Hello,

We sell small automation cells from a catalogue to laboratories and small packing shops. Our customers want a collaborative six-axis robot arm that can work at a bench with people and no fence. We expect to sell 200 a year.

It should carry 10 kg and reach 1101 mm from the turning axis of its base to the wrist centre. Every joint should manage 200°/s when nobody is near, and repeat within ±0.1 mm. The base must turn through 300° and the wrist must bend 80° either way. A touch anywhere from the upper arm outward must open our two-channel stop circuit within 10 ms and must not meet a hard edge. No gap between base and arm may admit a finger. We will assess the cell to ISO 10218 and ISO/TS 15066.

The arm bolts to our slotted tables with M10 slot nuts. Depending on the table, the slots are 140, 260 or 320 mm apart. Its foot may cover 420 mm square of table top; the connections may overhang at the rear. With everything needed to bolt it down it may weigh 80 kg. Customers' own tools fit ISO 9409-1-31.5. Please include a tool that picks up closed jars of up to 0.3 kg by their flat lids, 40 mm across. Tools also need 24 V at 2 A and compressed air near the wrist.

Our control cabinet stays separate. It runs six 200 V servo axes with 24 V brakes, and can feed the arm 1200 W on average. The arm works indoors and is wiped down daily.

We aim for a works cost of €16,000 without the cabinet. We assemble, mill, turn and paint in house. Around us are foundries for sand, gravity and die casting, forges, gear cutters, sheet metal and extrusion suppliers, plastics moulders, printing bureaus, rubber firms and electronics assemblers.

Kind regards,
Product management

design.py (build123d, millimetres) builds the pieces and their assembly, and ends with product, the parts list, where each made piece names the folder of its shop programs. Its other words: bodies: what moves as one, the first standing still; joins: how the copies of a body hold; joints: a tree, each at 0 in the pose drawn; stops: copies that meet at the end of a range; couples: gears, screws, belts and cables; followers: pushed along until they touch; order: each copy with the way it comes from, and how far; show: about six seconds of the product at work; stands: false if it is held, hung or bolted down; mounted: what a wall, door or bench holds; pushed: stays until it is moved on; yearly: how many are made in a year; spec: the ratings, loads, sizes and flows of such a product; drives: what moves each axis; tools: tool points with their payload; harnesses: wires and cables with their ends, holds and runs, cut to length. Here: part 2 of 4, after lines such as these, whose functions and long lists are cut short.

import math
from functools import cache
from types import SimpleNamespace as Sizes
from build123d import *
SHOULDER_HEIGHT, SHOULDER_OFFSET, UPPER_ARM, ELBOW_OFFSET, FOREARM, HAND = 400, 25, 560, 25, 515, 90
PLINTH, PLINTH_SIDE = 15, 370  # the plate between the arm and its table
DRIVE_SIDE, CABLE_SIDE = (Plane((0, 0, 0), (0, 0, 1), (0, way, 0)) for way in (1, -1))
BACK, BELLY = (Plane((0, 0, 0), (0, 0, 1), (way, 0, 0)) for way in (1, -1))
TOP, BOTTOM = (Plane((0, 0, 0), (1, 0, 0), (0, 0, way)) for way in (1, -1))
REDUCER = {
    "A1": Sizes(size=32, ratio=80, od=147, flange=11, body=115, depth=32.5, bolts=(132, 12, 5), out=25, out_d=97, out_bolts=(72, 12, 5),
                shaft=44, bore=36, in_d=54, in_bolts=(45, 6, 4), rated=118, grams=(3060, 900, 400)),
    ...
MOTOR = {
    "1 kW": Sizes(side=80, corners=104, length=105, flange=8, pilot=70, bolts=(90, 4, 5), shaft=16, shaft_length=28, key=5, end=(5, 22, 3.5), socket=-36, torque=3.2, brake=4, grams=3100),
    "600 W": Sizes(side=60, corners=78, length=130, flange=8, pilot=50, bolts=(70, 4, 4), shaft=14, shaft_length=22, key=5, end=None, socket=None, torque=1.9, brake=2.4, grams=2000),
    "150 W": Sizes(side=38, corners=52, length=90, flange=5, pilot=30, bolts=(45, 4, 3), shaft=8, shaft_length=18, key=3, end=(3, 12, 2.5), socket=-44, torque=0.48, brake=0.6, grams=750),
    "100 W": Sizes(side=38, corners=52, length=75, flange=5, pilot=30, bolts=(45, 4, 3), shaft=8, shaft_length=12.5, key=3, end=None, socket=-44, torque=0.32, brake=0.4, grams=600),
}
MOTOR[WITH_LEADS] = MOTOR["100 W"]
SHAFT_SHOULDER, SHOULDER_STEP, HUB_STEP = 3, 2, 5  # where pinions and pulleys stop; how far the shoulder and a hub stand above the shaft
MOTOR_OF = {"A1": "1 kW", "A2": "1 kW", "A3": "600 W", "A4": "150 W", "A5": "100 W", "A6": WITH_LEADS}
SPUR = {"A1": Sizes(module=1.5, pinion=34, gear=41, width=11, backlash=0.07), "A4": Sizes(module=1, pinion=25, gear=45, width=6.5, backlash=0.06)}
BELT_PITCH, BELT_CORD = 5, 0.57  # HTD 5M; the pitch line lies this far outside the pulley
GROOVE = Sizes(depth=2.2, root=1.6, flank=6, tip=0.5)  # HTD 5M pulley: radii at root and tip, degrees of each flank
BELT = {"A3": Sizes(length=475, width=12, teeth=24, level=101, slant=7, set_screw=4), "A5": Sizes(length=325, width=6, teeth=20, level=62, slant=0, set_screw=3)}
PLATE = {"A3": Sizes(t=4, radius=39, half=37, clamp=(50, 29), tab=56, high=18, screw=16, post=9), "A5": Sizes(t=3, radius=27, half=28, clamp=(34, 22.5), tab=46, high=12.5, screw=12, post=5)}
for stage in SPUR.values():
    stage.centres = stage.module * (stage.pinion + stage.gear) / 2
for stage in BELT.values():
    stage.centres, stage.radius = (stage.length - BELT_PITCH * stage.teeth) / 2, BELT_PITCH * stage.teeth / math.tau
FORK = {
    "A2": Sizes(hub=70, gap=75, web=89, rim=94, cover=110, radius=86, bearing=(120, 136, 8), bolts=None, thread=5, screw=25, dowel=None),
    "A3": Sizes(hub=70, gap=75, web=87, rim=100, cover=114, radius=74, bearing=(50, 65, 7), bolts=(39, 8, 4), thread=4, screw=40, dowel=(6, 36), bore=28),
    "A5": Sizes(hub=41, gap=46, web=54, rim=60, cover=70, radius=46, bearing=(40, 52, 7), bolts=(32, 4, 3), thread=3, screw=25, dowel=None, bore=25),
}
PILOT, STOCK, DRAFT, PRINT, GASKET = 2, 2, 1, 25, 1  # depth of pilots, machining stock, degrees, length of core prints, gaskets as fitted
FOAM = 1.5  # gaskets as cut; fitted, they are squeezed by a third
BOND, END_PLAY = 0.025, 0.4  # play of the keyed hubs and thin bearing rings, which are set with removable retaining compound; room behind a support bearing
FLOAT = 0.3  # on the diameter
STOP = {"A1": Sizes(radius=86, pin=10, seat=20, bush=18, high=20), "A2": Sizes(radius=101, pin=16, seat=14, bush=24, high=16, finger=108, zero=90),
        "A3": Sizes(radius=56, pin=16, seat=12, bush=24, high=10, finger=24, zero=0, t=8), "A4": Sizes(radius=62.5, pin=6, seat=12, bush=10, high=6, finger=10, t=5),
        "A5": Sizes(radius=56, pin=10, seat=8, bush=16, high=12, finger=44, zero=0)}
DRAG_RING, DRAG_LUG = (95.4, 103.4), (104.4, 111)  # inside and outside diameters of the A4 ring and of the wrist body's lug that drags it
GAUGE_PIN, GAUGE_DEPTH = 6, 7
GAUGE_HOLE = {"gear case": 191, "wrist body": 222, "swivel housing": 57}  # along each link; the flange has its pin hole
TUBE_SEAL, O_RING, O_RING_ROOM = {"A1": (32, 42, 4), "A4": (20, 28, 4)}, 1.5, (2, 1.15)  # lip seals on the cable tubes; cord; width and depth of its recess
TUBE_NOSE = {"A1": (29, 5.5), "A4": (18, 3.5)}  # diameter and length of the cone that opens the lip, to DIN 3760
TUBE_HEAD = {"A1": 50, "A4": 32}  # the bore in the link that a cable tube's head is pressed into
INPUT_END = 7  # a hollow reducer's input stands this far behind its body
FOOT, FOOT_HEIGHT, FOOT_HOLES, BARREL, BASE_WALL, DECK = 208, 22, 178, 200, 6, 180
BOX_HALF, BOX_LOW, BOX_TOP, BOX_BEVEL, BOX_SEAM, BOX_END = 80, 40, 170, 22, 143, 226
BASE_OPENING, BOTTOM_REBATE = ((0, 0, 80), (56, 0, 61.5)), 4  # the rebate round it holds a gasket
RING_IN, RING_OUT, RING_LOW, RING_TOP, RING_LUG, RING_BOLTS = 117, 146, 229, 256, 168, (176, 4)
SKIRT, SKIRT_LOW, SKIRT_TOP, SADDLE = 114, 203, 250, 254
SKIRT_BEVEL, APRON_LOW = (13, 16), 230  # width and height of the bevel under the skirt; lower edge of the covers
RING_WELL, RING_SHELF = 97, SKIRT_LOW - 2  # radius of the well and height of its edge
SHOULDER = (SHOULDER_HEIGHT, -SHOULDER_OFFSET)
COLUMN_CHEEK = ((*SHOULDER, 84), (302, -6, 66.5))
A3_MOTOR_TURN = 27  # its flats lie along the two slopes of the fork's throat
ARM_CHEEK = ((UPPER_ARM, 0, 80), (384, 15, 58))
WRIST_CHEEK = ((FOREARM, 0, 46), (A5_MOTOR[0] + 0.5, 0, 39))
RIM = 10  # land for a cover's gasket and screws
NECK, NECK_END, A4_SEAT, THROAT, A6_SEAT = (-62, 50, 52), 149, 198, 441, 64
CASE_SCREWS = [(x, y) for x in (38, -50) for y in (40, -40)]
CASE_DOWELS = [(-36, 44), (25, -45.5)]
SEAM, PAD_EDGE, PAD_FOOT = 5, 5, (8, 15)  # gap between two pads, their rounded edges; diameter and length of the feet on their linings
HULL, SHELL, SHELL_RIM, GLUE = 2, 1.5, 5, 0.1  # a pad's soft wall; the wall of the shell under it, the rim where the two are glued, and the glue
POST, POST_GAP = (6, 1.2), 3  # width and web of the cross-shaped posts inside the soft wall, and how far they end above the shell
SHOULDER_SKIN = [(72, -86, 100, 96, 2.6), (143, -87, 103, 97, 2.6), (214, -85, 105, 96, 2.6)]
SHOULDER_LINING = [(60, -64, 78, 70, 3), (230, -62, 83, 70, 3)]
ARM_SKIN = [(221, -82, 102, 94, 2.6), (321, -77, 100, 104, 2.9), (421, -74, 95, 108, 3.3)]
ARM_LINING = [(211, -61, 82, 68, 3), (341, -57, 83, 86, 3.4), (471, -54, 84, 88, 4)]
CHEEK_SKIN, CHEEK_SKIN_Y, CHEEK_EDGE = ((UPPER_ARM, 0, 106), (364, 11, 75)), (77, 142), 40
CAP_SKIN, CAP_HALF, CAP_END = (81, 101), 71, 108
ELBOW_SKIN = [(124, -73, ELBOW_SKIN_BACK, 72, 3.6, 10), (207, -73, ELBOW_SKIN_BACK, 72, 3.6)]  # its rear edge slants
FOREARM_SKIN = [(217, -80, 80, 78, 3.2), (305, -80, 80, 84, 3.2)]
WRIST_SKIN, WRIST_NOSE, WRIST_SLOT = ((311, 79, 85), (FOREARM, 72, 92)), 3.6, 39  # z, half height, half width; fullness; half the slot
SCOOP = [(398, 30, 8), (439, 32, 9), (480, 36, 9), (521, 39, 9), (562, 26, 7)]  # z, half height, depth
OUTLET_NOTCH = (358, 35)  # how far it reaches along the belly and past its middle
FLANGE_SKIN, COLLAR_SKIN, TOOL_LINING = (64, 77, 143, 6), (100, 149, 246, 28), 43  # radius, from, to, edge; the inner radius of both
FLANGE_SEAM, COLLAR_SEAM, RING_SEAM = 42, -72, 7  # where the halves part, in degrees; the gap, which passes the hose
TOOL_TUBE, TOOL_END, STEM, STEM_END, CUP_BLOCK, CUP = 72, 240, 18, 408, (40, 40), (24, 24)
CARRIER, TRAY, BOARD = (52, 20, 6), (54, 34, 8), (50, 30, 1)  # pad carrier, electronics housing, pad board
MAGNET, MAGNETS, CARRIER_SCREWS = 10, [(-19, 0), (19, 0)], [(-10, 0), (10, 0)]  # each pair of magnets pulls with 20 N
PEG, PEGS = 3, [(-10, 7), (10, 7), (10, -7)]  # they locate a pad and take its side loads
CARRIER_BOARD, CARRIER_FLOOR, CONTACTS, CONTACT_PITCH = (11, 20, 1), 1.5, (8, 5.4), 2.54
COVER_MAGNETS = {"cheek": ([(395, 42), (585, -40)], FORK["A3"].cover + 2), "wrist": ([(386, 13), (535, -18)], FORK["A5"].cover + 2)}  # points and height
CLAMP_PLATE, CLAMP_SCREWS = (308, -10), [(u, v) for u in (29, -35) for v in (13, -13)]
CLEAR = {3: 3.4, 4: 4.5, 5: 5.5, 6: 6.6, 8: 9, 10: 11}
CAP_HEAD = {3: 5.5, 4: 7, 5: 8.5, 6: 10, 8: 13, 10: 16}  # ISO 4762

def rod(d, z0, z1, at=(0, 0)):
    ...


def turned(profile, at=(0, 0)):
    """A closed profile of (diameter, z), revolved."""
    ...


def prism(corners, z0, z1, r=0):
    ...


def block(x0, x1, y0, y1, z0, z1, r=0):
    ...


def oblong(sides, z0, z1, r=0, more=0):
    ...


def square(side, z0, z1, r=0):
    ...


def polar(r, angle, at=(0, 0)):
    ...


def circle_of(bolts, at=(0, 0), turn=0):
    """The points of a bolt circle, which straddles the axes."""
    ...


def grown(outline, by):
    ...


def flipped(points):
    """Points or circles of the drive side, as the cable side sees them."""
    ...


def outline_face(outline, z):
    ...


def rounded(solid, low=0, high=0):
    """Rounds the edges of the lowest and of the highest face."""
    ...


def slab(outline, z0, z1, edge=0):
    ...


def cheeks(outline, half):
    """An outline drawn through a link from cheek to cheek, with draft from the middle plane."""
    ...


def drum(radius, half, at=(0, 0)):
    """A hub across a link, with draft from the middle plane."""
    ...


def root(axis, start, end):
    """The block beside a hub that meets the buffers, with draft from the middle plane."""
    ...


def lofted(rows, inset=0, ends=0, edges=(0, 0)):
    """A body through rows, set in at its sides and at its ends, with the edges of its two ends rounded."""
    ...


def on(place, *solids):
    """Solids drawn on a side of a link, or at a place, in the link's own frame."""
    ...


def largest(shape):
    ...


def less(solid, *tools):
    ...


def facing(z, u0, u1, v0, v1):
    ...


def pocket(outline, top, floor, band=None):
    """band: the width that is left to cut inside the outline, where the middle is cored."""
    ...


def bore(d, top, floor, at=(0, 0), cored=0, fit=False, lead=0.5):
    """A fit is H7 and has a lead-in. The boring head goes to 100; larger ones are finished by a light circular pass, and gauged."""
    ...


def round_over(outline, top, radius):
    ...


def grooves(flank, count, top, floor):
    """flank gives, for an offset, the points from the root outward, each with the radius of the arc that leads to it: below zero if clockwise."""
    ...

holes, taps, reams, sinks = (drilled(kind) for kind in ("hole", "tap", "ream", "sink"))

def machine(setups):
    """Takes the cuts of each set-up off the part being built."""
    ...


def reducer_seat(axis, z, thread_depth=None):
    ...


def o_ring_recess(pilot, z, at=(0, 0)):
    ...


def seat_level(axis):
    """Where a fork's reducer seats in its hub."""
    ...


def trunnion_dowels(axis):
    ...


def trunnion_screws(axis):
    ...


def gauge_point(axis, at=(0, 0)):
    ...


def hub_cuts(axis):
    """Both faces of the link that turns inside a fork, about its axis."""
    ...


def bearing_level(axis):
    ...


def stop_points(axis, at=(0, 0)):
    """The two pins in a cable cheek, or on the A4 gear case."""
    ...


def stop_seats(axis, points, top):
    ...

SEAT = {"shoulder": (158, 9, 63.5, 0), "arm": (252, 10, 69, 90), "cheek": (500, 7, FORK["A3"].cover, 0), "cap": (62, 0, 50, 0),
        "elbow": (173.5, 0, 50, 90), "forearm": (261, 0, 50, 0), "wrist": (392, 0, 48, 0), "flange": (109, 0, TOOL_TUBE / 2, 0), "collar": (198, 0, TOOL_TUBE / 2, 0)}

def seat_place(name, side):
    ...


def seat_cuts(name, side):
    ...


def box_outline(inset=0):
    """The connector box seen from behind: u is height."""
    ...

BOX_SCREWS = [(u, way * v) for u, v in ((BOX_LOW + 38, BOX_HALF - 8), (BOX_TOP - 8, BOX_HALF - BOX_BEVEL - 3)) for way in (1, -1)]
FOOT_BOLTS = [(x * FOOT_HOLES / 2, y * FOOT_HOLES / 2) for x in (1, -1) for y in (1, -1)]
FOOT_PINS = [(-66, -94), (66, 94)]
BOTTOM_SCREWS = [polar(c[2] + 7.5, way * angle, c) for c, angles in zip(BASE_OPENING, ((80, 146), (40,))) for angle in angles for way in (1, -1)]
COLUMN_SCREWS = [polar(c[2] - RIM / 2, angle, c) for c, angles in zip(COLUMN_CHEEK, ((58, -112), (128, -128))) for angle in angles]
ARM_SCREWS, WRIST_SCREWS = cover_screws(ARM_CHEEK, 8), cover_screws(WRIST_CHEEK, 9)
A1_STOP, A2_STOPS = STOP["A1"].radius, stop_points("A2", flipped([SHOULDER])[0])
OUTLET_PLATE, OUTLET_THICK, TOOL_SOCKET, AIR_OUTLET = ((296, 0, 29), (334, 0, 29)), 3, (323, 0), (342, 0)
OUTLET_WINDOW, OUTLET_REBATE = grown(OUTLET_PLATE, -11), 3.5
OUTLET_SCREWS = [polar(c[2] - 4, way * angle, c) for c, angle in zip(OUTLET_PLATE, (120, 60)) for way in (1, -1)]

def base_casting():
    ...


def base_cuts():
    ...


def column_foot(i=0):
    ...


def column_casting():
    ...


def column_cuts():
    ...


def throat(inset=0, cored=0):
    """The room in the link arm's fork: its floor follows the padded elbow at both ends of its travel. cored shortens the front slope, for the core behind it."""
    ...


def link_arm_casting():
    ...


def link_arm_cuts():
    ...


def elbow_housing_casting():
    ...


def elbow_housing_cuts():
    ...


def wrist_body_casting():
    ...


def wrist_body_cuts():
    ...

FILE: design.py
@cache
def swivel_housing_casting():
    f, r = FORK["A5"], REDUCER["A6"]
    with BuildPart() as body:
        add(drum(f.radius, f.hub + STOCK))
        add(rod(r.od, 0, A6_SEAT + STOCK))
        add(root("A5", 20, 51))
    with BuildPart() as core:
        add([square(43, -33, 50, 7), rod(r.body - 2 * STOCK + 1, A6_SEAT - r.depth - 1, A6_SEAT + PRINT)])
        add(block(-6, 6, -25.5, 0, -5, 50, 3))  # the motor's leads lie in this groove while it slides in
        add(on(DRIVE_SIDE, rod(REDUCER["A5"].body - 2 * STOCK, 21.5, 40), rod(REDUCER["A5"].od - 3, seat_level("A5") + STOCK, f.hub + PRINT)))
    return body.part, core.solids()


def swivel_housing_cuts():
    r, (drive, cable) = REDUCER["A6"], hub_cuts("A5")
    return [(DRIVE_SIDE, drive), (CABLE_SIDE, cable + [reams([(GAUGE_HOLE["swivel housing"], 0)], GAUGE_PIN, r.od / 2, 5)]),
            (TOP, [facing(A6_SEAT, -40, 40, -40, 40), bore(r.body, A6_SEAT, A6_SEAT - r.depth - 1.5, cored=40, fit=True), reducer_seat("A6", A6_SEAT)[1]])]


def machined_casting(casting, setups):
    body, cores = casting
    with BuildPart() as part:
        add(body)
        add(cores, mode=Mode.SUBTRACT)
        machine(setups)
    return part.part


def make_base():
    return machined_casting(base_casting(), base_cuts())


def make_column():
    return machined_casting(column_casting(), column_cuts())


def make_link_arm():
    return machined_casting(link_arm_casting(), link_arm_cuts())


def make_elbow_housing():
    return machined_casting(elbow_housing_casting(), elbow_housing_cuts())


def make_wrist_body():
    return machined_casting(wrist_body_casting(), wrist_body_cuts())


def make_swivel_housing():
    return machined_casting(swivel_housing_casting(), swivel_housing_cuts())


# ================================================================ pads: each lies between its skin, set in by i, and its lining, set out by i
def half_space(side, i=0):
    """All that doesn't belong to the pad on one side of the middle plane."""
    return on(side, block(-900, 900, -300, 300, -300, SEAM / 2 + i))[0]


def hollow(pad):
    """The room in a hull. Its posts stand clear of the shell, so that a touch anywhere dents the pad; then they buckle, and cushion the braking."""
    above_the_shell, outward = pad.lining(SHELL + POST_GAP), Axis(pad.side.origin, pad.side.z_dir)
    cross = oblong(POST, 0, 150).fuse(oblong(POST[::-1], 0, 150))
    posts = [post.cut(above_the_shell).solids().sort_by(outward)[-1] for post in on(pad.side, *(cross.moved(Pos(*p)) for p in pad.posts))]
    return largest(pad.skin(HULL).cut(*posts))


def hull(pad):
    """The soft wall of a pad, open toward the link."""
    with BuildPart() as wall:
        add(pad.skin(0))
        add(hollow(pad), mode=Mode.SUBTRACT)
        add(pad.lining(0), mode=Mode.SUBTRACT)
    return wall.part


def shell(pad, seat, standing_on=(), magnets=()):
    """The stiff floor of a pad, glued into the hull by its rim. The electronics housing plugs its one opening; feet and magnets seat it on its link"""
    under, top = pad.lining(SHELL / 2), CARRIER[2] + TRAY[2]
    with BuildPart() as floor:
        add(pad.skin(HULL + GLUE))
        add(pad.lining(SHELL_RIM), mode=Mode.INTERSECT)
        add(pad.lining(0), mode=Mode.SUBTRACT)
        add(less(pad.skin(HULL + GLUE + SHELL), pad.lining(SHELL)), mode=Mode.SUBTRACT)
        add([less(*on(seat, oblong(TRAY, -10, top - 1, 6, more=4)), under), *(foot.intersect(under).solid() for foot in standing_on), *(rod(MAGNET + 3, 0, 5).moved(place) for place in magnets)])
        add([*on(seat, oblong(TRAY, -10, top + 1, 4.1, more=0.2)), *(rod(MAGNET + 0.2, -1, 3).moved(place) for place in magnets)], mode=Mode.SUBTRACT)
    return floor.part


def feet(side, *points):
    """Each point is u, v and the height of the link's surface."""
    return on(side, *[rod(PAD_FOOT[0], z, z + PAD_FOOT[1], (u, v)) for u, v, z in (flipped(points) if side is CABLE_SIDE else points)])


def cover_magnets(seat, side=CABLE_SIDE):
    """Where a large pad has further magnets, on a cover; both wrist covers are one piece."""
    points, z = COVER_MAGNETS.get(seat, ((), 0))
    if seat == "cheek" and side is CABLE_SIDE:
        points = flipped(points)
    return [(side if seat == "cheek" else CABLE_SIDE).location * Pos(*p, z) for p in points]


def shoulder_skin(i):
    relief = Plane((-30, -71, 110), z_dir=(-0.54, -0.84, -0.13))  # flat that passes the column's foot
    return less(lofted(SHOULDER_SKIN, i, i, (PAD_EDGE - i,) * 2), half_space(CABLE_SIDE, i), *on(relief, block(-200, 200, -200, 200, 9 - i, 60)),
                *on(BACK, block(0, 103 + i, 47 - i, 150, -150, 150, 5 + i)), *on(CABLE_SIDE, rod(2 * (97 + i), -10, 150), slab(((0, 0, 88 + i), (56, 83, 70 + i)), 62 - i, 150)))


SHOULDER_PAD = Sizes(skin=shoulder_skin, lining=lambda i: lofted(SHOULDER_LINING, -i), side=CABLE_SIDE, posts=[(u, v) for u in (140, 168, 196) for v in (24, -42)])


@cache
def make_shoulder_pad_left():
    return hull(SHOULDER_PAD)


@cache
def make_shoulder_shell_left():
    return shell(SHOULDER_PAD, seat_place("shoulder", CABLE_SIDE),
                 feet(CABLE_SIDE, (122, -20, 60.5), (122, 40, 59.8), (200, -24, 58), (200, 42, 58.3)) + feet(BACK, (132, 18, 72.4)) + feet(BELLY, (167, -18, 55.8)))


def make_shoulder_pad_right():
    return mirror(make_shoulder_pad_left(), Plane.XZ)


def make_shoulder_shell_right():
    return mirror(make_shoulder_shell_left(), Plane.XZ)


def arm_skin(i):
    return less(lofted(ARM_SKIN, i, i, (PAD_EDGE - i,) * 2), half_space(CABLE_SIDE, i), *on(DRIVE_SIDE, prism(throat(1 + i), -130, 130, 8)),
                *on(CABLE_SIDE, slab(grown(flipped(CHEEK_SKIN), 4 + i), CHEEK_SKIN_Y[0] - 12 - i, 150)))


ARM_PAD = Sizes(skin=arm_skin, lining=lambda i: lofted(ARM_LINING, -i), side=CABLE_SIDE, posts=[(u, v) for u in (240, 275) for v in (30, -50)])


@cache
def make_arm_pad_left():
    return hull(ARM_PAD)


@cache
def make_arm_shell_left():
    return shell(ARM_PAD, seat_place("arm", CABLE_SIDE),
                 feet(CABLE_SIDE, (232, -26, 60), (232, 46, 60.3), (280, -26, 67.1), (280, 47, 67.7)) + feet(BACK, (250, 18, 76.6), (370, 45, 77.6)) + feet(BELLY, (330, -42, 50.8)))


def make_arm_pad_right():
    return mirror(make_arm_pad_left(), Plane.XZ)


def make_arm_shell_right():
    return mirror(make_arm_shell_left(), Plane.XZ)


def cheek_skin(i):
    outer = slab(grown(flipped(CHEEK_SKIN), -i), CHEEK_SKIN_Y[0] + i, CHEEK_SKIN_Y[1] - i, CHEEK_EDGE - i)
    return on(CABLE_SIDE, rounded(outer, low=4 - i))[0]


def cheek_lining(i):
    over_the_cover = slab(grown(flipped((ARM_CHEEK[0], (ARM_CHEEK[1][0] - 5, *ARM_CHEEK[1][1:]))), 4 + i), 0, FORK["A3"].cover + CARRIER[2] + 0.5 + i, 14 + i)
    return ARM_PAD.lining(i).fuse(*on(CABLE_SIDE, over_the_cover))


CHEEK_PAD = Sizes(skin=cheek_skin, lining=cheek_lining, side=CABLE_SIDE, posts=[(u, v - (UPPER_ARM - u) / 16) for u in range(365, 620, 50) for v in (-32, 32)])


@cache
def make_cheek_pad_left():
    return hull(CHEEK_PAD)


@cache
def make_cheek_shell_left():
    return shell(CHEEK_PAD, seat_place("cheek", CABLE_SIDE), feet(CABLE_SIDE, *((u, v, FORK["A3"].cover + 0.2) for u, v in ((392, -16), (590, 38)))), cover_magnets("cheek"))


def make_cheek_pad_right():
    return mirror(make_cheek_pad_left(), Plane.XZ)


def make_cheek_shell_right():
    return mirror(make_cheek_shell_left(), Plane.XZ)


CAP_HUB = ((0, -ELBOW_OFFSET, 0), (200, -ELBOW_OFFSET, 0))
CAP_SLANT = 45  # the elbow cap leaves its mould this far from the link's back


def before_the_cap(i=0):
    return on(DRIVE_SIDE, prism([(CAP_END - i, 300), (CAP_END - i, 0), (0, 1.3 * i), (-360, 1.3 * i - 300), (400, -300), (400, 300)], -120, 120))[0]


def elbow_cap_skin(i):
    round_the_hub = rounded(slab(grown(CAP_HUB, CAP_SKIN[1] - i), i - CAP_HALF, CAP_HALF - i), 15 - i, 15 - i)
    slits = [slab(((CAP_END - 42, v, 1.5 + i), (CAP_END + 10, v, 6 + i)), 40, 100) for v in (46, -46)]
    return less(*on(DRIVE_SIDE, round_the_hub), before_the_cap(i), *on(BACK, *slits))


def about_the_elbow(turn):
    return Pos(-ELBOW_OFFSET, 0, 0) * Rot(0, turn, 0)


CAP_PAD = Sizes(skin=elbow_cap_skin, lining=lambda i: on(DRIVE_SIDE, slab(grown(CAP_HUB, CAP_SKIN[0] + i), -110, 110))[0],
                side=Plane(about_the_elbow(CAP_SLANT) * BACK.location), posts=[(u, v) for u in (-60, -15, 30, 70) for v in (31, -31)])


def make_elbow_cap_pad():
    return hull(CAP_PAD)


def make_elbow_cap_shell():
    on_the_hub = [foot for turn in (15, 80) for foot in on(about_the_elbow(turn), *feet(BACK, (0, 48, 75), (0, -48, 75)))]
    return shell(CAP_PAD, seat_place("cap", BACK), feet(BACK, (99, 31, 52), (99, -31, 52)) + on_the_hub)


def elbow_lining(i):
    return block(-150, NECK[1] + CARRIER[2] + 0.5 + i, -NECK[2] - 4.5 - i, NECK[2] + 4.5 + i, 50, 250, 22 + i).fuse(rod(DRAG_LUG[1] + 6 + 2 * i, A4_SEAT - 2 - i, 250))


ELBOW_PAD = Sizes(skin=lambda i: lofted(ELBOW_SKIN, i, i, (PAD_EDGE - i,) * 2), lining=elbow_lining, side=BACK, posts=[(u, v) for u in (138, 175) for v in (-36, 36)])


def make_elbow_pad():
    return hull(ELBOW_PAD)


def make_elbow_shell():
    return shell(ELBOW_PAD, seat_place("elbow", BACK),
                 feet(BACK, (138, 24, 52.1), (138, -24, 52.1), (190, 35, 50.3)) + [foot for side in (DRIVE_SIDE, CABLE_SIDE) for foot in feet(side, (166, -30, NECK[2] + 0.3))])


FOREARM_SEAM = 32  # the two like halves part on this slant


def forearm_skin(i):
    return less(lofted(FOREARM_SKIN, i, i, (PAD_EDGE - i,) * 2), *on(Rot(0, 0, FOREARM_SEAM), half_space(CABLE_SIDE, i - 1)))


def forearm_lining(i):
    return lofted([(z + way * 10, -57, 57, 57, 2.6) for (z, *_), way in zip(FOREARM_SKIN, (-1, 1))], -i)


FOREARM_PAD = Sizes(skin=forearm_skin, lining=forearm_lining, side=Plane(Rot(0, 0, FOREARM_SEAM) * CABLE_SIDE.location), posts=[(u, v) for u in (242, 280) for v in (0, -36)])


def make_forearm_pad():
    return hull(FOREARM_PAD)


def make_forearm_shell():
    return shell(FOREARM_PAD, seat_place("forearm", CABLE_SIDE),
                 feet(CABLE_SIDE, *((u, v, z) for u, z in ((230, 47.7), (295, 48)) for v in (-25, 25))) + feet(BACK, (242, 10, 50)))


def wrist_seam(i=0):
    """The other half's room: each takes the back or the belly with it"""
    far, near = WRIST_SLOT - 8 - i, -WRIST_SLOT + 3 - i
    return prism([(150, far), (0, far), (0, near), (-150, near), (-150, 150), (150, 150)], 250, 650)


def wrist_slot(i=0):
    return on(BACK, block(THROAT - 2 - i, 700, -150, WRIST_SLOT + i, -150, 150, 16 + i))[0]


@cache
def wrist_skin(i):
    (z0, h0, w0), (z1, h1, w1) = [(z, h - i, w - i) for z, h, w in WRIST_SKIN]
    rows = []
    for k in range(10):
        ease = (1 - math.cos(math.pi * k / 10)) / 2
        rows.append((z0 + (z1 - z0) * k / 10, -h0 - (h1 - h0) * ease, h0 + (h1 - h0) * ease, w0 + (w1 - w0) * ease, WRIST_NOSE))
    for angle in range(0, 85, 14):  # the nose is round about A5
        c, s = polar(1, angle)
        rows.append((z1 + h1 * s, -h1 * c, h1 * c, w1 * (1 - s ** WRIST_NOSE) ** (1 / WRIST_NOSE), WRIST_NOSE - s))
    scoop, slit = lofted([(z, WRIST_SKIN[1][2] - deep - i, WRIST_SKIN[1][2] + 40, 1.5 * half + i, 2) for z, half, deep in SCOOP]), SCOOP[0][0]
    return less(lofted([(z0 + i, *rows[0][1:]), *rows[1:]], edges=(PAD_EDGE - i, 0)), wrist_seam(i), wrist_slot(i), *on(Rot(0, 0, -90), scoop),
                *on(CABLE_SIDE, slab(((slit, -27, 1.6 + i), (slit, 27, 1.6 + i)), 60, 110), slab(((slit - 22, 0, 1.5 + i), (slit - 1, 0, 1.5 + i)), 60, 110)))


def wrist_lining(i):
    over_the_covers = rounded(slab(((200, 0, 56 + i), (FOREARM, 0, 55 + i)), -73.5 - i, 73.5 + i), 22 + i, 22 + i)
    past_the_root = rod(2 * (STOP["A5"].radius + 3 + i), -FORK["A5"].gap - i, FORK["A5"].gap + i, (FOREARM, 0))
    return on(DRIVE_SIDE, over_the_covers.fuse(past_the_root))[0]


def outlet_notch(i=0):
    """Open to the seam and to the forearm: fingers reach the tool's socket and air outlet, and the pad goes on with both connected"""
    return on(BACK, block(250, OUTLET_NOTCH[0] + i, -150, OUTLET_NOTCH[1] + i, 40, 150, 8 + i))[0]


WRIST_PAD, OUTLET_PAD = (Sizes(skin=skin, lining=wrist_lining, side=CABLE_SIDE, posts=[(u, v) for u in (335, 365) for v in (22, -22)])
                         for skin in (wrist_skin, lambda i: less(wrist_skin(i), outlet_notch(i))))


def make_wrist_pad():
    return hull(WRIST_PAD)


def make_wrist_shell():
    return shell(WRIST_PAD, seat_place("wrist", BACK), magnets=cover_magnets("wrist"))


def make_wrist_outlet_pad():
    return hull(OUTLET_PAD)


def make_wrist_outlet_shell():
    return shell(OUTLET_PAD, seat_place("wrist", BACK), magnets=cover_magnets("wrist"))


def ring_pad(sizes, seat):
    outer, z0, z1, edge = sizes
    return Sizes(skin=lambda i: less(rounded(rod(2 * (outer - i), z0 + i, z1 - i), edge - i, edge - i), half_space(CABLE_SIDE, i + (RING_SEAM - SEAM) / 2)),
                 lining=lambda i: rod(2 * (TOOL_LINING + i), 0, STEM_END), side=CABLE_SIDE, posts=[(SEAT[seat][0] + u, v) for u in (-14, 14) for v in (-27, 27)])


FLANGE_PAD, COLLAR_PAD = ring_pad(FLANGE_SKIN, "flange"), ring_pad(COLLAR_SKIN, "collar")


def ring_shell(pad, seat):
    pair = feet(CABLE_SIDE, *((SEAT[seat][0] + u, 0, TOOL_TUBE / 2 - 1.7) for u in (-20, 12)))
    return shell(pad, seat_place(seat, CABLE_SIDE), [foot for turn in (-74, 74) for foot in on(Rot(0, 0, turn), *pair)])


def make_flange_pad():
    return hull(FLANGE_PAD)


def make_flange_shell():
    return ring_shell(FLANGE_PAD, "flange")


def make_collar_pad():
    return hull(COLLAR_PAD)


def make_collar_shell():
    return ring_shell(COLLAR_PAD, "collar")


# ================================================================ covers, guards and the tool
COVER_GRIP, COVER_WALL, COVER_FOOT, MOULD_DRAFT = 2, 2.5, 3.1, 2  # under the screws' heads; elsewhere; radius; degrees


def to_the_edge(outline, p, r):
    """A slot from a screw out through the rim."""
    spine = Edge.make_line(outline[0][:2], outline[1][:2])
    out = Vector(p) + (Vector(p) - spine.closest_points(p)[0]).normalized() * RIM
    return (*p, r), (out.X, out.Y, r)


def apron(side, i):
    """What a column cover adds to the round of the foot, seen from its own side."""
    low, edge = FORK["A2"].rim + GASKET, APRON_LOW + i
    above = prism([(edge, low), (edge + 25 * math.tan(math.radians(MOULD_DRAFT)), low + 25), (330, low + 25), (330, low)], -SKIRT, SKIRT)
    return on(side.location.inverse(), column_foot(i))[0].intersect(*on(Plane.XZ, above)).solid()


def cover(axis, outline, screws, slope, edge, apron_on=None):
    """A dished cover, seen from its own side. Each screw has a notch, and a foot that stands on the rim and sets the gasket's squeeze."""
    low, top = FORK[axis].rim + GASKET, FORK[axis].cover

    def dish(i):
        with BuildPart() as solid:
            extrude(outline_face(grown(outline, -i), low), top - low - i, taper=MOULD_DRAFT)
            if slope:
                chamfer(solid.faces().sort_by(Axis.Z)[-1].edges(), slope - 0.6 * i)
            fillet(solid.faces().sort_by(Axis.Z)[-1].edges(), edge - i)
        return solid.part.solid()

    def notch(p, r, z):
        return Solid.make_loft([outline_face(to_the_edge(outline, p, r + h * math.tan(math.radians(MOULD_DRAFT))), z + h).outer_wire() for h in (0, 20)], True)
    outer, hollow = dish(0), less(dish(COVER_WALL), *(notch(p, 6, low - 1) for p in screws))
    with BuildPart() as part:
        add(outer)
        if apron_on:  # the sealing rim runs on through the apron's hollow
            rim = [Solid.extrude_taper(outline_face(grown(outline, -i), low), (0, 0, 25), draft) for i, draft in ((0, -DRAFT), (COVER_WALL, MOULD_DRAFT))]
            add(apron(apron_on, 0))
            add(apron(apron_on, COVER_WALL).cut(less(*rim), *(notch(p, 6, low - 1) for p in screws)).solids(), mode=Mode.SUBTRACT)
        add([hollow, *(notch(p, 4.1, low + COVER_GRIP) for p in screws)], mode=Mode.SUBTRACT)
        under = slab(grown(outline, -0.3), low - GASKET, low)
        add([under.intersect(slab(to_the_edge(outline, p, COVER_FOOT), 0, top)).solid() for p in screws])
        with Locations(*[(*p, top) for p in screws]):
            Hole(CLEAR[4] / 2)
    return part.part


def screw_bosses(points, top):
    """Bosses under a cover's skin, for thread-forming screws."""
    add([turned([(0, top - 9), (5.8, top - 9), (6.2, top - 1), (0, top - 1)], p) for p in points])
    add([rod(2.3, top - 7.5, top + 1, p) for p in points], mode=Mode.SUBTRACT)


def magnet_pockets(seat):
    points, z = COVER_MAGNETS[seat]
    add([turned([(0, z - 3), (MAGNET + 0.2, z - 3), (MAGNET + 0.4, z), (0, z)], p) for p in points], mode=Mode.SUBTRACT)


def make_column_gear_cover():
    return cover("A2", COLUMN_CHEEK, COLUMN_SCREWS, 11, 12, DRIVE_SIDE)


def make_column_cable_cover():
    with BuildPart() as part:
        add(cover("A2", flipped(COLUMN_CHEEK), flipped(COLUMN_SCREWS), 11, 12, CABLE_SIDE))
        screw_bosses([(CLAMP_PLATE[0] + u, v - CLAMP_PLATE[1]) for u, v in CLAMP_SCREWS], FORK["A2"].cover)
    return part.part


@cache
def make_arm_belt_cover():
    with BuildPart() as part:
        add(cover("A3", ARM_CHEEK, ARM_SCREWS, 0, 10))
        screw_bosses([(SEAT["cheek"][0] + u, SEAT["cheek"][1] + v) for u, v in CARRIER_SCREWS], FORK["A3"].cover)
        magnet_pockets("cheek")
    return part.part


def make_arm_cable_cover():
    return mirror(make_arm_belt_cover(), Plane.XZ)

def make_wrist_cover():
    with BuildPart() as part:
        add(cover("A5", WRIST_CHEEK, WRIST_SCREWS, 0, 6))
        magnet_pockets("wrist")
    return part.part


def gasket(outline, screws):
    """It passes inside the screws."""
    with BuildPart() as part:
        add(slab(outline, 0, FOAM))
        add(less(slab(grown(outline, -RIM), -1, 2), *(rod(RIM + 3, -1, 2, p) for p in screws)), mode=Mode.SUBTRACT)
        add([slab(to_the_edge(outline, p, COVER_FOOT + 0.1), -1, 2) for p in screws], mode=Mode.SUBTRACT)
    return part.part


def rebate_gasket(opening, rebate):
    with BuildPart() as part:
        add(slab(grown(opening, rebate - 0.2), 0, FOAM))
        add(slab(opening, -1, 2), mode=Mode.SUBTRACT)
    return part.part


def make_bottom_gasket():
    return rebate_gasket(BASE_OPENING, BOTTOM_REBATE)


def make_outlet_gasket():
    return rebate_gasket(OUTLET_WINDOW, OUTLET_REBATE)


def make_column_gasket():
    return gasket(COLUMN_CHEEK, COLUMN_SCREWS)


def make_arm_gasket():
    return gasket(ARM_CHEEK, ARM_SCREWS)


def make_wrist_gasket():
    return gasket(WRIST_CHEEK, WRIST_SCREWS)


RING_WALL, RING_HOLE, LUG_DROP = 3, 160, 6
RING_SLOT = tuple((*polar(140, angle), 1.2) for angle in (-82, -78))  # for a cable tie


def ring_bore(z):
    return RING_IN + (z - DECK) * math.tan(math.radians(DRAFT))


def ring_bowl(out=0):
    """The inner face of the ring's wall as (diameter, z), from the floor up; or the same set out into the wall."""
    knee, floor, shelf = RING_SHELF + SKIRT_BEVEL[1] - 0.4 * out, DECK + RING_WALL - out, RING_SHELF - out
    well = lambda z: RING_WELL + ring_bore(z) - ring_bore(RING_SHELF) + out
    return [(2 * r, z) for r, z in ((well(floor), floor), (well(shelf), shelf), (RING_IN - SKIRT_BEVEL[0] + 0.5 * out, shelf), (ring_bore(knee) + out, knee), (ring_bore(RING_LOW) + out, RING_LOW))]


def ring_hood(inset=0):
    """The ring's rolled-over rim, with its lug at the rear."""
    low, top, knee = RING_LOW - 3 * inset, RING_TOP - inset, RING_TOP - 14 - 0.4 * inset
    skirt = lambda z: (RING_OUT - inset - ring_bore(z) + ring_bore(RING_LOW), z)
    with BuildPart() as hood:
        with BuildSketch(Plane.XY.offset(low)):
            RectangleRounded(2 * (RING_LUG - inset), 64 - 2 * inset, 4 - inset)
        extrude(amount=40, both=True, taper=DRAFT)
        slope = [(RING_TOP - 1 - 1.1 * inset, RING_IN + 6), (RING_TOP - 22.5 - 1.1 * inset, RING_LUG + 1)]
        add(on(DRIVE_SIDE, prism([*slope, *((RING_LOW - LUG_DROP - inset, r) for _, r in slope[::-1])], -33, 33)), mode=Mode.INTERSECT)
        with BuildSketch(Plane.XZ) as profile:
            Polygon((ring_bore(low) + inset, low), skirt(low), skirt(knee), (RING_IN + 14 - 0.4 * inset, top), (ring_bore(top) + inset, top), align=None)
            fillet([v for v in profile.vertices() if v.X > RING_IN + 6 and v.Y > RING_LOW + 1], 14 - inset)
        revolve(axis=Axis.Z)
    return hood.part


def ring_hollows():
    """The room under the rim, and two notches in its skirt."""
    notch = block(RING_LOW - 10, RING_LOW + 5, -16, 16, RING_OUT - 10, RING_OUT + 5, 5)
    return [ring_hood(RING_WALL), *(notch.moved(Rot(0, 0, turn) * BACK.location) for turn in (38, -38))]


def make_base_ring():
    """The blue guard round the column's foot; it stands on the base."""
    hood, hollows, floor = ring_hood(), ring_hollows(), DECK + RING_WALL
    with BuildPart() as ring:
        add(hood)
        add(hollows, mode=Mode.SUBTRACT)
        add(turned([(RING_HOLE, DECK), *ring_bowl(RING_WALL), *ring_bowl()[::-1], (RING_HOLE, floor)]))
        add([*(rod(4.5, DECK - 1, floor + 1, p) for p in circle_of(RING_BOLTS)), rod(STOP["A1"].bush + 1, DECK - 1, floor + 1, (-A1_STOP, 0)),
             rod(GAUGE_PIN + 2, DECK - 1, floor + 1, gauge_point("A1")), Solid.extrude_taper(outline_face(RING_SLOT, RING_LOW), (0, 0, 30), -DRAFT)], mode=Mode.SUBTRACT)
    return ring.part


def make_shoulder_guard():
    """The blue crescent on the column's near cheek, which fills the gap under the shoulder pad."""
    seat = COLUMN_CHEEK[0][2] - 2
    with BuildPart() as guard:
        with BuildSketch(DRIVE_SIDE.offset(-FORK["A2"].rim)):
            with BuildLine():
                edge = Spline(*[polar(r, angle, SHOULDER) for r, angle in ((97, -14), (98, 10), (99, 34), (95, 56), (86.5, 80))])
                Polyline(edge @ 1, polar(seat, 80, SHOULDER), SHOULDER, polar(seat, -14, SHOULDER), edge @ 0)
            make_face()
        extrude(amount=FORK["A2"].rim - FORK["A2"].gap)
        fillet(guard.edges().filter_by(GeomType.BSPLINE).sort_by(Axis.Y)[0], 6)
        add(on(BACK, prism([(SHOULDER_HEIGHT + u, FORK["A2"].gap + v) for u, v in ((54, -1), (12, 18), (12, -1))], 0, 100)), mode=Mode.SUBTRACT)  # its tail runs to a point
        add(cheeks(COLUMN_CHEEK, FORK["A2"].rim + STOCK), mode=Mode.SUBTRACT)
    return guard.part


HOSE, GUIDE_HEIGHT = 6, 9


def make_cable_clamp_plate():
    with BuildPart() as plate:
        add(rounded(prism([(-46, -35), (46, -25), (46, 25), (-46, 35)], 0, 3, 16), high=1))
        add(rounded(block(4, 40, -8, 8, 1, 14, 4), high=3))
        add(on(BACK, rod(HOSE, -50, 50, (8, 0))), mode=Mode.SUBTRACT)
        add([block(0, 45, -2, 2, 8, 15), *(rod(3.3, -1, 5, p) for p in CLAMP_SCREWS)], mode=Mode.SUBTRACT)
    return plate.part


BOX_WALL = 4


def box_section(z0, z1, hole=6):
    with BuildPart() as box:
        add(prism(box_outline(), z0, z1, 8))
        add(prism(box_outline(BOX_WALL), z0, z1, 5), mode=Mode.SUBTRACT)
        add([rod(14, z0, z1, p) for p in BOX_SCREWS])
        add([rod(hole, z0, z1, p) for p in BOX_SCREWS], mode=Mode.SUBTRACT)
    return box.part


def make_connector_box():
    return box_section(BOX_SEAM + GASKET, BOX_END - GASKET)


def make_box_gasket():
    """A serrated washer in each of its holes sets the squeeze, and bites through the paint to earth the box."""
    return box_section(0, FOAM, 10.2)


TOOL_BOLTS = [polar(31.5 / 2, 45 * k) for k in range(8)]  # ISO 9409-1-31.5; the first is the pin hole
STEM_SCREWS, STEM_FOOT = circle_of((58, 3), turn=15), TOOL_END + 6
HOSE_TIE = Rot(0, 0, COLLAR_SEAM) * Pos(38, 0, 161) * Rot(0, 10, 0)  # where the hose is tied to its tongue; x leads out along it


def make_tool_carrier():
    r = TOOL_TUBE / 2
    seats = [Rot(0, 0, turn + half) * seat_place(name, CABLE_SIDE) for name, turn in (("flange", FLANGE_SEAM), ("collar", COLLAR_SEAM)) for half in (0, 180)]
    with BuildPart() as carrier:
        add(turned([(0, HAND - 4), (19, HAND - 4), (19.8, HAND - 3.5), (19.8, HAND), (40.6, HAND), (40.6, HAND - 4), (59, HAND - 4), (59, HAND - 8), (2 * r - 4, HAND - 8), (2 * r - 4, TOOL_END),
                    (48, TOOL_END), (48, TOOL_END - 10), (2 * r - 14, TOOL_END - 16), (2 * r - 14, HAND + 8), (0, HAND + 8)]))
        add([flat for seat in seats for flat in on(seat, block(-26.5, 26.5, -11, 11, -5.5, 0, 3))])
        add([hole for seat in seats for hole in on(seat, *[rod(2.3, -9, 1, p) for p in CARRIER_SCREWS])], mode=Mode.SUBTRACT)
        add([*(rod(5.5, HAND - 1, HAND + 9, p) for p in TOOL_BOLTS[1::2]), rod(5.2, HAND - 1, HAND + 9, TOOL_BOLTS[0]), *(rod(2.3, TOOL_END - 9, TOOL_END + 1, p) for p in STEM_SCREWS)], mode=Mode.SUBTRACT)
        add(on(Rot(0, 0, COLLAR_SEAM), *on(BACK, block(140, 205, -6, 6, 20, 40, 5))), mode=Mode.SUBTRACT)  # way for the hose
        under = -HOSE / 2 - 0.2
        add(on(HOSE_TIE, block(-9, -3, -8, 8, under - 4, under), block(-9, 4, -3, 3, under - 4, under), block(2.5, 4.5, -4.5, 4.5, under - 4, under)))  # bridge, tongue and its head
    return carrier.part


def make_suction_stem():
    with BuildPart() as stem:
        add(turned([(0, TOOL_END), (TOOL_TUBE + 8, TOOL_END), (TOOL_TUBE + 8, STEM_FOOT), (40, STEM_FOOT), (26, TOOL_END + 16), (24, TOOL_END + 52), (STEM, TOOL_END + 62), (STEM, STEM_END + 1), (0, STEM_END + 1)]))
        add(rounded(square(CUP_BLOCK[0], STEM_END, STEM_END + CUP_BLOCK[1], 12), 8, 5))
        add(rod(3, TOOL_END - 1, STEM_END + 50), mode=Mode.SUBTRACT)  # vacuum passage
        add([rod(3.3, TOOL_END - 1, STEM_FOOT + 1, p) for p in STEM_SCREWS], mode=Mode.SUBTRACT)
        add([rod(7, TOOL_END - 1, TOOL_END + 8), rod(6, STEM_END + CUP_BLOCK[1] - 8, STEM_END + 50)], mode=Mode.SUBTRACT)  # for the inserts of hose fitting and cup
    return stem.part


# ================================================================ what lies under each pad; z = 0 is the seat on the link
def make_pad_carrier():
    high = CARRIER[2]
    with BuildPart() as carrier:
        add([oblong(CARRIER, 0, high, 4), *(turned([(0, 0), (PEG, 0), (PEG, high + 1.8), (PEG - 1.2, high + 2.4), (0, high + 2.4)], p) for p in PEGS)])
        add([oblong(CARRIER_BOARD, CARRIER_FLOOR, high + 1, more=0.3), *(rod(MAGNET + 0.2, high - 3, high + 1, p) for p in MAGNETS)], mode=Mode.SUBTRACT)
        with Locations(*[(*p, high) for p in CARRIER_SCREWS]):
            CounterBoreHole(1.7, 3.1, 3.2)
    return carrier.part


BOARD_LEVEL, PUMP = CARRIER[2] + TRAY[2] - BOARD[2], 13.5


def make_pad_housing():
    long, wide, high = TRAY
    low, floor = CARRIER[2], CARRIER[2] + 1.8
    with BuildPart() as tray:
        with BuildSketch(Plane.XY.offset(low)):
            RectangleRounded(long, wide, 4)
        extrude(amount=high, taper=DRAFT)
        with BuildSketch(Plane.XY.offset(BOARD_LEVEL)):
            RectangleRounded(BOARD[0] + 0.2, BOARD[1] + 0.2, 2.1)
        extrude(amount=high, mode=Mode.SUBTRACT)
        with BuildSketch(BOTTOM.offset(-BOARD_LEVEL)):
            RectangleRounded(BOARD[0] - 1.2, BOARD[1] - 1.2, 2)
        extrude(amount=BOARD_LEVEL - floor, taper=MOULD_DRAFT, mode=Mode.SUBTRACT)
        add([turned([(0, low + 1), (MAGNET + 3.4, low + 1), (MAGNET + 3, low + 4.2), (0, low + 4.2)], p) for p in MAGNETS])
        add([oblong(CONTACTS, low - 1, low + 5, 1, more=0.1), rod(2.5, low - 1, low + 5, (12, 12)), *(rod(MAGNET + 0.2, low - 1, low + 3, p) for p in MAGNETS),
             *(rod(PEG + 0.3, low - 1, low + 5, p) for p in PEGS)], mode=Mode.SUBTRACT)  # contacts, air intake, magnets, pegs
    return tray.part


def board(long, wide, thick, openings):
    with BuildPart() as laminate:
        add(block(-long / 2, long / 2, -wide / 2, wide / 2, 0, thick, 2))
        for p in openings:
            add(rod(3.2, -1, 3, p), mode=Mode.SUBTRACT)
    return laminate.part


# The connector plate seen from behind (u up), and the two boards on its inner face
PANEL, STANDOFF = 5, 8
MOTOR_SOCKET, DATA_SOCKET, SUPPLY_SOCKET, AIR_INLET, EARTH, PANEL_EARTH = (72, -16), (55, 40), (85, 43), (66, 58), (94, 61), (159, 10)
PANEL_HOLES = {DATA_SOCKET: 12, SUPPLY_SOCKET: 16, AIR_INLET: 12}  # their threads; no cable fits another's socket
SOCKET_FLANGE, SOCKET_HOLES, SOCKET_CUT_OUT = (43, 93), (32, 83), (35, 65)  # heavy-duty bulkhead housing, size 10B
RESOLVER_BOARD = Sizes(at=(125, -23), size=(52, 90), screws=[(x, y) for x in (22, -22) for y in (41, -41)])
INTERFACE_BOARD = Sizes(at=(125, 47), size=(52, 42), screws=[(x, y) for x in (22, -22) for y in (17, -17)])
SOCKET_SCREWS = [(MOTOR_SOCKET[0] + u * SOCKET_HOLES[0] / 2, MOTOR_SOCKET[1] + v * SOCKET_HOLES[1] / 2) for u in (1, -1) for v in (1, -1)]


def make_pad_board():
    """The pump draws through the valve in its one hole; the vias are plugged."""
    return board(*BOARD, [(PUMP, 0)])


def make_carrier_board():
    return board(*CARRIER_BOARD, [])


def make_resolver_board():
    return board(*RESOLVER_BOARD.size, 1.6, RESOLVER_BOARD.screws)


def make_interface_board():
    return board(*INTERFACE_BOARD.size, 1.6, INTERFACE_BOARD.screws)


# ================================================================ sheet pieces
def standoff_points():
    return [(b.at[0] + x, b.at[1] + y) for b in (RESOLVER_BOARD, INTERFACE_BOARD) for x, y in b.screws]


def connector_plate_blank():
    with BuildPart() as plate:
        add(prism(box_outline(), 0, PANEL, 8))
        add([*(rod(5.5, 0, PANEL, p) for p in BOX_SCREWS), *(rod(d + 0.2, 0, PANEL, p) for p, d in PANEL_HOLES.items()),
             *on(Pos(*MOTOR_SOCKET), oblong(SOCKET_CUT_OUT, 0, PANEL, 3))], mode=Mode.SUBTRACT)
    return plate.part


def connector_plate_cuts():
    return [(TOP, [taps([*SOCKET_SCREWS, EARTH, PANEL_EARTH], 4, PANEL, PANEL + 2), taps(standoff_points(), 3, PANEL, PANEL + 2)])]


def make_connector_plate():
    with BuildPart() as plate:
        add(connector_plate_blank())
        machine(connector_plate_cuts())
    return plate.part


def mounting_plate_blank():
    with BuildPart() as plate:
        with BuildSketch():
            RectangleRounded(PLINTH_SIDE, PLINTH_SIDE, 8)
            with Locations(*[(sx * x, sy * y) for x, y in ((160, 70), (130, 130), (70, 160)) for sx in (1, -1) for sy in (1, -1)]):
                Circle(CLEAR[10] / 2, mode=Mode.SUBTRACT)  # for the table's slot nuts
        extrude(amount=PLINTH)
        add(slab(grown(BASE_OPENING, 12.5), 0, PLINTH), mode=Mode.SUBTRACT)  # way to the base's bottom plate
    return plate.part


def mounting_plate_cuts():
    return [(TOP, [taps(FOOT_BOLTS, 10, PLINTH, PLINTH + 4), reams(FOOT_PINS, 8, PLINTH, PLINTH + 1)])]


def make_mounting_plate():
    with BuildPart() as plate:
        add(mounting_plate_blank())
        machine(mounting_plate_cuts())
    return plate.part


def make_bottom_plate():
    with BuildPart() as plate:
        add(slab(grown(BASE_OPENING, 11.5), 0, 2))
        add([rod(4.5, -1, 3, p) for p in BOTTOM_SCREWS], mode=Mode.SUBTRACT)
    return plate.part


def make_outlet_plate():
    with BuildPart() as plate:
        add(slab(OUTLET_PLATE, 0, OUTLET_THICK))
        add([*(rod(CLEAR[3], 0, OUTLET_THICK, p) for p in OUTLET_SCREWS), *(rod(12.2, 0, OUTLET_THICK, p) for p in (TOOL_SOCKET, AIR_OUTLET))], mode=Mode.SUBTRACT)
    return plate.part


def motor_plate_flat(axis, tab_end):
    p, m = PLATE[axis], MOTOR[MOTOR_OF[axis]]
    with BuildPart() as plate:
        add(slab(((0, 0, p.radius), (p.clamp[0], 0, p.half)), 0, p.t))
        add(block(p.clamp[0] + 8, 200, -60, 60, -1, 9), mode=Mode.SUBTRACT)
        add(block(p.tab - 2, 200, -7 - p.t, 7 + p.t, -1, 9), mode=Mode.SUBTRACT)  # reliefs beside the tab
        add(block(p.clamp[0] - 2, tab_end, -7, 7, 0, p.t))
        add([rod(m.pilot + 0.3, -1, 9), *(slab(((p.clamp[0] - 1, way * p.clamp[1], 2.25), (p.clamp[0] + 2, way * p.clamp[1], 2.25)), -1, 9) for way in (1, -1))], mode=Mode.SUBTRACT)
    return plate.part


def motor_turn(axis):
    return A3_MOTOR_TURN + BELT[axis].slant if axis == "A3" else 0


def motor_plate_cuts(axis):
    p, m = PLATE[axis], MOTOR[MOTOR_OF[axis]]
    return [(TOP, [taps(circle_of(m.bolts, turn=motor_turn(axis)), m.bolts[2], p.t, p.t + 2)]), (BACK, [taps([(p.high - 4, 0)], 4, p.tab + 2 * p.t, p.t + 2)])]


def motor_plate(axis):
    """Slides on its two slots; the tab carries the tensioning screw."""
    p = PLATE[axis]
    with BuildPart() as plate:
        add(motor_plate_flat(axis, p.tab))
        end = plate.faces().filter_by(Axis.X).filter_by_position(Axis.Y, -1, 1).sort_by(Axis.X)[-1]
        revolve(end, Axis((p.tab, 0, 2 * p.t), (0, -1, 0)), 90)
        add(block(p.tab + p.t, p.tab + 2 * p.t, -7, 7, 2 * p.t, p.high))
        machine(motor_plate_cuts(axis))
    return plate.part


def make_a3_motor_plate():
    return motor_plate("A3")


def make_a5_motor_plate():
    return motor_plate("A5")


def stop_arm_blank():
    f, s = FORK["A3"], STOP["A3"]
    with BuildPart() as arm:
        add([rod(f.bearing[0] + 6, 0, s.t), block(0, s.radius, -s.finger / 2, s.finger / 2, 0, s.t, 2)])
        fillet(arm.edges().filter_by(Axis.Z).filter_by(lambda e: abs(e.center().Y) > 1 and e.center().X < s.radius - 5), 5)
        add(rod(f.bore + 0.5, 0, s.t), mode=Mode.SUBTRACT)
    return arm.part


def stop_arm_cuts():
    f, t = FORK["A3"], STOP["A3"].t
    return [(TOP, [holes(trunnion_screws("A3"), CLEAR[f.thread], t, t + 2, countersink=9), reams(trunnion_dowels("A3"), f.dowel[0] + 0.05, t, t + 1)])]


def make_a3_stop_arm():
    with BuildPart() as arm:
        add(stop_arm_blank())
        machine(stop_arm_cuts())
    return arm.part


def make_a4_stop_ring():
    """It rides on the reducer's flange. Near either end of A4 the wrist body's lug drags its tab against a buffer."""
    s = STOP["A4"]
    with BuildPart() as ring:
        add([rod(DRAG_RING[1], 0, s.t), block(-s.radius - 3.5, 0, -s.finger / 2, s.finger / 2, 0, s.t, 2)])
        add(rod(DRAG_RING[0], 0, s.t), mode=Mode.SUBTRACT)
    return ring.part


# ================================================================ turned pieces: outside and inside as (diameter, z), z rising
def turned_piece(shape, setups=()):
    outside, inside = shape
    with BuildPart() as part:
        add(turned(outside + inside[::-1]))
        machine(setups)
    return part.part


def trunnion_length(axis):
    return bearing_level(axis) + FORK[axis].bearing[2] + 1.5 - (FORK[axis].hub - PILOT)


def trunnion_shape(axis):
    """z = 0 seats in the hub; the lip keeps the bearing's inner ring."""
    f, long = FORK[axis], trunnion_length(axis)
    d, hole = f.bearing[0] - BOND, f.bore if f.bolts else 70
    return [(d - 1, 0), (d, 0.5), (d, long - 1.5), (d + 4, long - 1.5), (d + 4, long)], [(hole, 0), (hole, long)]


def trunnion_cuts(axis):
    f, long = FORK[axis], trunnion_length(axis)
    cuts = [holes(trunnion_screws(axis), CLEAR[f.thread], long, long + 1)]
    if f.dowel:
        cuts.append(holes(trunnion_dowels(axis), f.dowel[0] + FLOAT, long, long + 1))
    if not f.bolts:  # the A2 motor's tail and the harness pass through
        corners = [(x * 32.5, y * 32.5, 9) for x, y in ((1, 1), (-1, 1), (-1, -1), (1, -1))]
        way = [(31, -25, 10), (45, -11, 10), (45, 11, 10), (31, 25, 10)]  # its mouth is rounded for the harness
        slots = [*zip(corners, corners[1:] + corners[:1]), *zip(way, way[1:])]
        cuts += [sinks(trunnion_screws(axis), 9.5, long, 5.5), *(pocket(slot, long, -0.5) for slot in slots), *(round_over(slot, long, 5) for slot in zip(way, way[1:]))]
    return [(TOP, cuts)]


def make_a2_trunnion():
    return turned_piece(trunnion_shape("A2"), trunnion_cuts("A2"))


def make_a3_trunnion():
    return turned_piece(trunnion_shape("A3"), trunnion_cuts("A3"))


def make_a5_trunnion():
    return turned_piece(trunnion_shape("A5"), trunnion_cuts("A5"))


def tube_shape(axis):
    """Lines the spinning bore of a hollow reducer and passes the gear chamber's seal; z = 0 is the output face, the head is pressed into the link, both mouths are flared."""
    r, (grip, hole, past_gear) = REDUCER[axis], {"A1": (0.08, 26, 18), "A4": (0.07, 16, 13)}[axis]
    gear, neck, (nose, cone) = -r.out - r.depth - INPUT_END - SPUR[axis].width, TUBE_SEAL[axis][0], TUBE_NOSE[axis]
    head, end = TUBE_HEAD[axis] + grip, gear - past_gear
    return [(nose, end), (neck, end + cone), (neck, 1), (head - 1, 1), (head, 2), (head, 10)], [(nose - 1, end), (hole, end + 3), (hole, 6), (hole + 6, 10)]


def make_a1_cable_tube():
    return turned_piece(tube_shape("A1"))


def make_a4_cable_tube():
    return turned_piece(tube_shape("A4"))


def teeth(stage, count, z0, z1):
    """A 20 degree involute outline with a tooth on +x."""
    module, pitch = stage.module, stage.module * count / 2
    base, tip, foot = pitch * math.cos(math.radians(20)), pitch + module, pitch - 1.25 * module
    involute = lambda r: math.degrees(math.tan(a := math.acos(min(base / r, 1))) - a)
    half = lambda r: math.degrees((math.pi * module / 2 - stage.backlash) / (2 * pitch)) + involute(pitch) - involute(r)
    edges = []
    for k in range(count):
        flank = lambda r, way, k=k: Vector(*polar(r, 360 * k / count + way * half(r)), z0)
        edges += [Edge.make_three_point_arc(flank(foot, -1), flank(pitch, -1), flank(tip, -1)), Edge.make_line(flank(tip, -1), flank(tip, 1)),
                  Edge.make_three_point_arc(flank(tip, 1), flank(pitch, 1), flank(foot, 1)), Edge.make_line(flank(foot, 1), flank(foot, -1, k + 1))]
    return Solid.extrude(Face(Wire(edges)), (0, 0, z1 - z0))


def gear_shape(axis):
    """z = 0 seats on the reducer's input end, which the recess centres."""
    r, s = REDUCER[axis], SPUR[axis]
    tip = s.module * (s.gear + 2)
    return [(tip, -s.width), (tip, PILOT)], [(r.bore, -s.width), (r.bore, 0), (r.in_d, 0), (r.in_d, PILOT - 0.4), (r.in_d + 0.8, PILOT)]


def gear_cuts(axis):
    bolts = REDUCER[axis].in_bolts
    return [(BOTTOM, [holes(circle_of(bolts), bolts[2] + 0.3, SPUR[axis].width, SPUR[axis].width + 0.5)])]


def gear(axis):
    s = SPUR[axis]
    with BuildPart() as wheel:
        add(teeth(s, s.gear, -s.width, PILOT))
        add(turned([(0, -s.width), *gear_shape(axis)[1], (0, PILOT)]), mode=Mode.SUBTRACT)
        machine(gear_cuts(axis))
    return wheel.part


def keyed_bore(m, z0, z1):
    """Keyway to DIN 6885."""
    return rod(m.shaft + BOND, z0, z1).fuse(block(0, m.shaft / 2 + 0.46 * m.key, -m.key / 2, m.key / 2, z0, z1))


def pinion_shape(axis):
    """The teeth start at z = 0. An end screw draws the hub against the shaft's shoulder."""
    s, m = SPUR[axis], MOTOR[MOTOR_OF[axis]]
    tip, wide, d, hub = s.module * (s.pinion + 2), s.width + PILOT, m.shaft + BOND, m.shaft + 2 * HUB_STEP
    low = wide - 0.5 - m.shaft_length + SHAFT_SHOULDER
    return [(hub, low), (hub, 0), (tip, 0), (tip, wide)], [(d, low), (d, wide)]


def pinion(axis):
    s, (hub, low) = SPUR[axis], pinion_shape(axis)[0][0]
    with BuildPart() as wheel:
        add([teeth(s, s.pinion, 0, s.width + PILOT), rod(hub, low, 0)])
        add(keyed_bore(MOTOR[MOTOR_OF[axis]], low, 20), mode=Mode.SUBTRACT)
    return wheel.part


def make_a1_gear():
    return gear("A1")


def make_a4_gear():
    return gear("A4")


def make_a1_pinion():
    return pinion("A1")


def make_a4_pinion():
    return pinion("A4")


def groove_flank(axis, off=0):
    """Half an HTD 5M groove on +x: root arc, straight flank and rounded tip; or the same, offset into the groove."""
    g, outside = GROOVE, BELT[axis].radius - BELT_CORD
    centre = (outside - g.depth + g.root, 0)
    along, across = polar(centre[0], g.flank)
    straight = math.sqrt((outside - g.tip) ** 2 - (g.root + g.tip - across) ** 2) - along
    start, tip = polar(g.root - off, 90 + g.flank, centre), polar(straight, g.flank, polar(g.root + g.tip, 90 + g.flank, centre))
    return [((centre[0] - g.root + off, 0), 0), (start, off - g.root), (polar(straight, g.flank, start), 0), (tuple(v * (outside + off) / (outside - g.tip) for v in tip), g.tip + off)]


def pulley_grooves(axis, top, floor):
    return [grooves(lambda off: groove_flank(axis, off), BELT[axis].teeth, top, floor)]


def pulley_shape(axis):
    """The hub reaches through the cheek to the reducer's input, which lies at z = 0."""
    b, r = BELT[axis], REDUCER[axis]
    d, middle = 2 * (b.radius - BELT_CORD), b.level - (FORK[axis].gap + PILOT - 1)
    low, top = middle - b.width / 2 - 1, middle + b.width / 2 + 1
    return [(7, -3), (7.98, -2.5), (7.98, 0), (r.in_bolts[0] + 9, 0), (r.in_bolts[0] + 9, low), (d, low), (d, top)], [(0, -3), (0, top)]


def pulley_grip(axis):
    return {"A3": 22, "A5": 11}[axis]


def pulley_cuts(axis):
    bolts, (*_, (_, low), (_, top)) = REDUCER[axis].in_bolts, pulley_shape(axis)[0]
    return [(TOP, [*pulley_grooves(axis, top, low - 0.3), sinks(circle_of(bolts), CAP_HEAD[bolts[2]] + 0.7, top, top - pulley_grip(axis)), holes(circle_of(bolts), CLEAR[bolts[2]], top, top + 0.5)])]


def make_a3_pulley():
    return turned_piece(pulley_shape("A3"), pulley_cuts("A3"))


def make_a5_pulley():
    return turned_piece(pulley_shape("A5"), pulley_cuts("A5"))


def tool_flange_shape():
    """ISO 9409-1-31.5: spigot 40 h8, bore 20 H7."""
    low = A6_SEAT + REDUCER["A6"].out
    return ([(24.2, low - 1.5), (24.98, low - 1), (24.98, low), (56, low), (56, HAND - 5), (40, HAND - 5), (40, HAND - 0.5), (39, HAND)],
            [(14, low - 1.5), (14, HAND - 6), (20, HAND - 6), (20, HAND - 0.5), (21, HAND)])


def tool_flange_cuts():
    bolts = REDUCER["A6"].out_bolts
    return [(TOP, [sinks(circle_of(bolts), 6, HAND - 5, 3.2), holes(circle_of(bolts), 3.4, HAND - 5, 7), taps(TOOL_BOLTS[1:], 5, HAND, 13), reams(TOOL_BOLTS[:1], 5, HAND, 6)])]


def make_tool_flange():
    return turned_piece(tool_flange_shape(), tool_flange_cuts())


A4_TIE_POST = (14, -15)


def gear_case_cuts():
    r, m, at, (tube, seal, wide) = REDUCER["A4"], MOTOR["150 W"], (-SPUR["A4"].centres, 0), TUBE_SEAL["A4"]
    return [(BOTTOM, [bore(m.pilot, -NECK_END, -NECK_END - 23, at, fit=True, lead=0), o_ring_recess(m.pilot, -NECK_END, at), bore(seal, -NECK_END, -NECK_END - wide, fit=True),
                      bore(tube + 2, -NECK_END - wide, -NECK_END - 8, fit=True, lead=0),  # bored with the motor's seat; the reducer's seat is centred on it
                      taps(circle_of(m.bolts, at), 3, -NECK_END, 8.5), taps([A4_TIE_POST], 4, -NECK_END, 8),
                      reams(flipped(CASE_DOWELS), 5.03, -NECK_END, 6)]),
            (TOP, [bore(r.body, A4_SEAT, NECK_END + 6, fit=True), o_ring_recess(r.body, A4_SEAT), reducer_seat("A4", A4_SEAT)[1], sinks(CASE_SCREWS, 11, A4_SEAT, 9),
                   holes(CASE_SCREWS, 6.6, A4_SEAT, 50), stop_seats("A4", stop_points("A4"), A4_SEAT)]),
            (BACK, [seat_cuts("elbow", BACK)[1], reams([(GAUGE_HOLE["gear case"], 0)], GAUGE_PIN, NECK[1], GAUGE_DEPTH)])]


def make_a4_gear_case():
    with BuildPart() as case:
        add(block(NECK[0], NECK[1], -NECK[2], NECK[2], NECK_END, A4_SEAT, 20))
        machine(gear_case_cuts())
    return case.part


# ================================================================ bought units and standard parts, to their outer sizes
def motor_behind(axis):
    return MOTOR[MOTOR_OF[axis]] if axis in ("A2", "A6") else None


def key_top(axis):
    return MOTOR[MOTOR_OF[axis]].shaft / 2 + 0.4 * MOTOR[MOTOR_OF[axis]].key
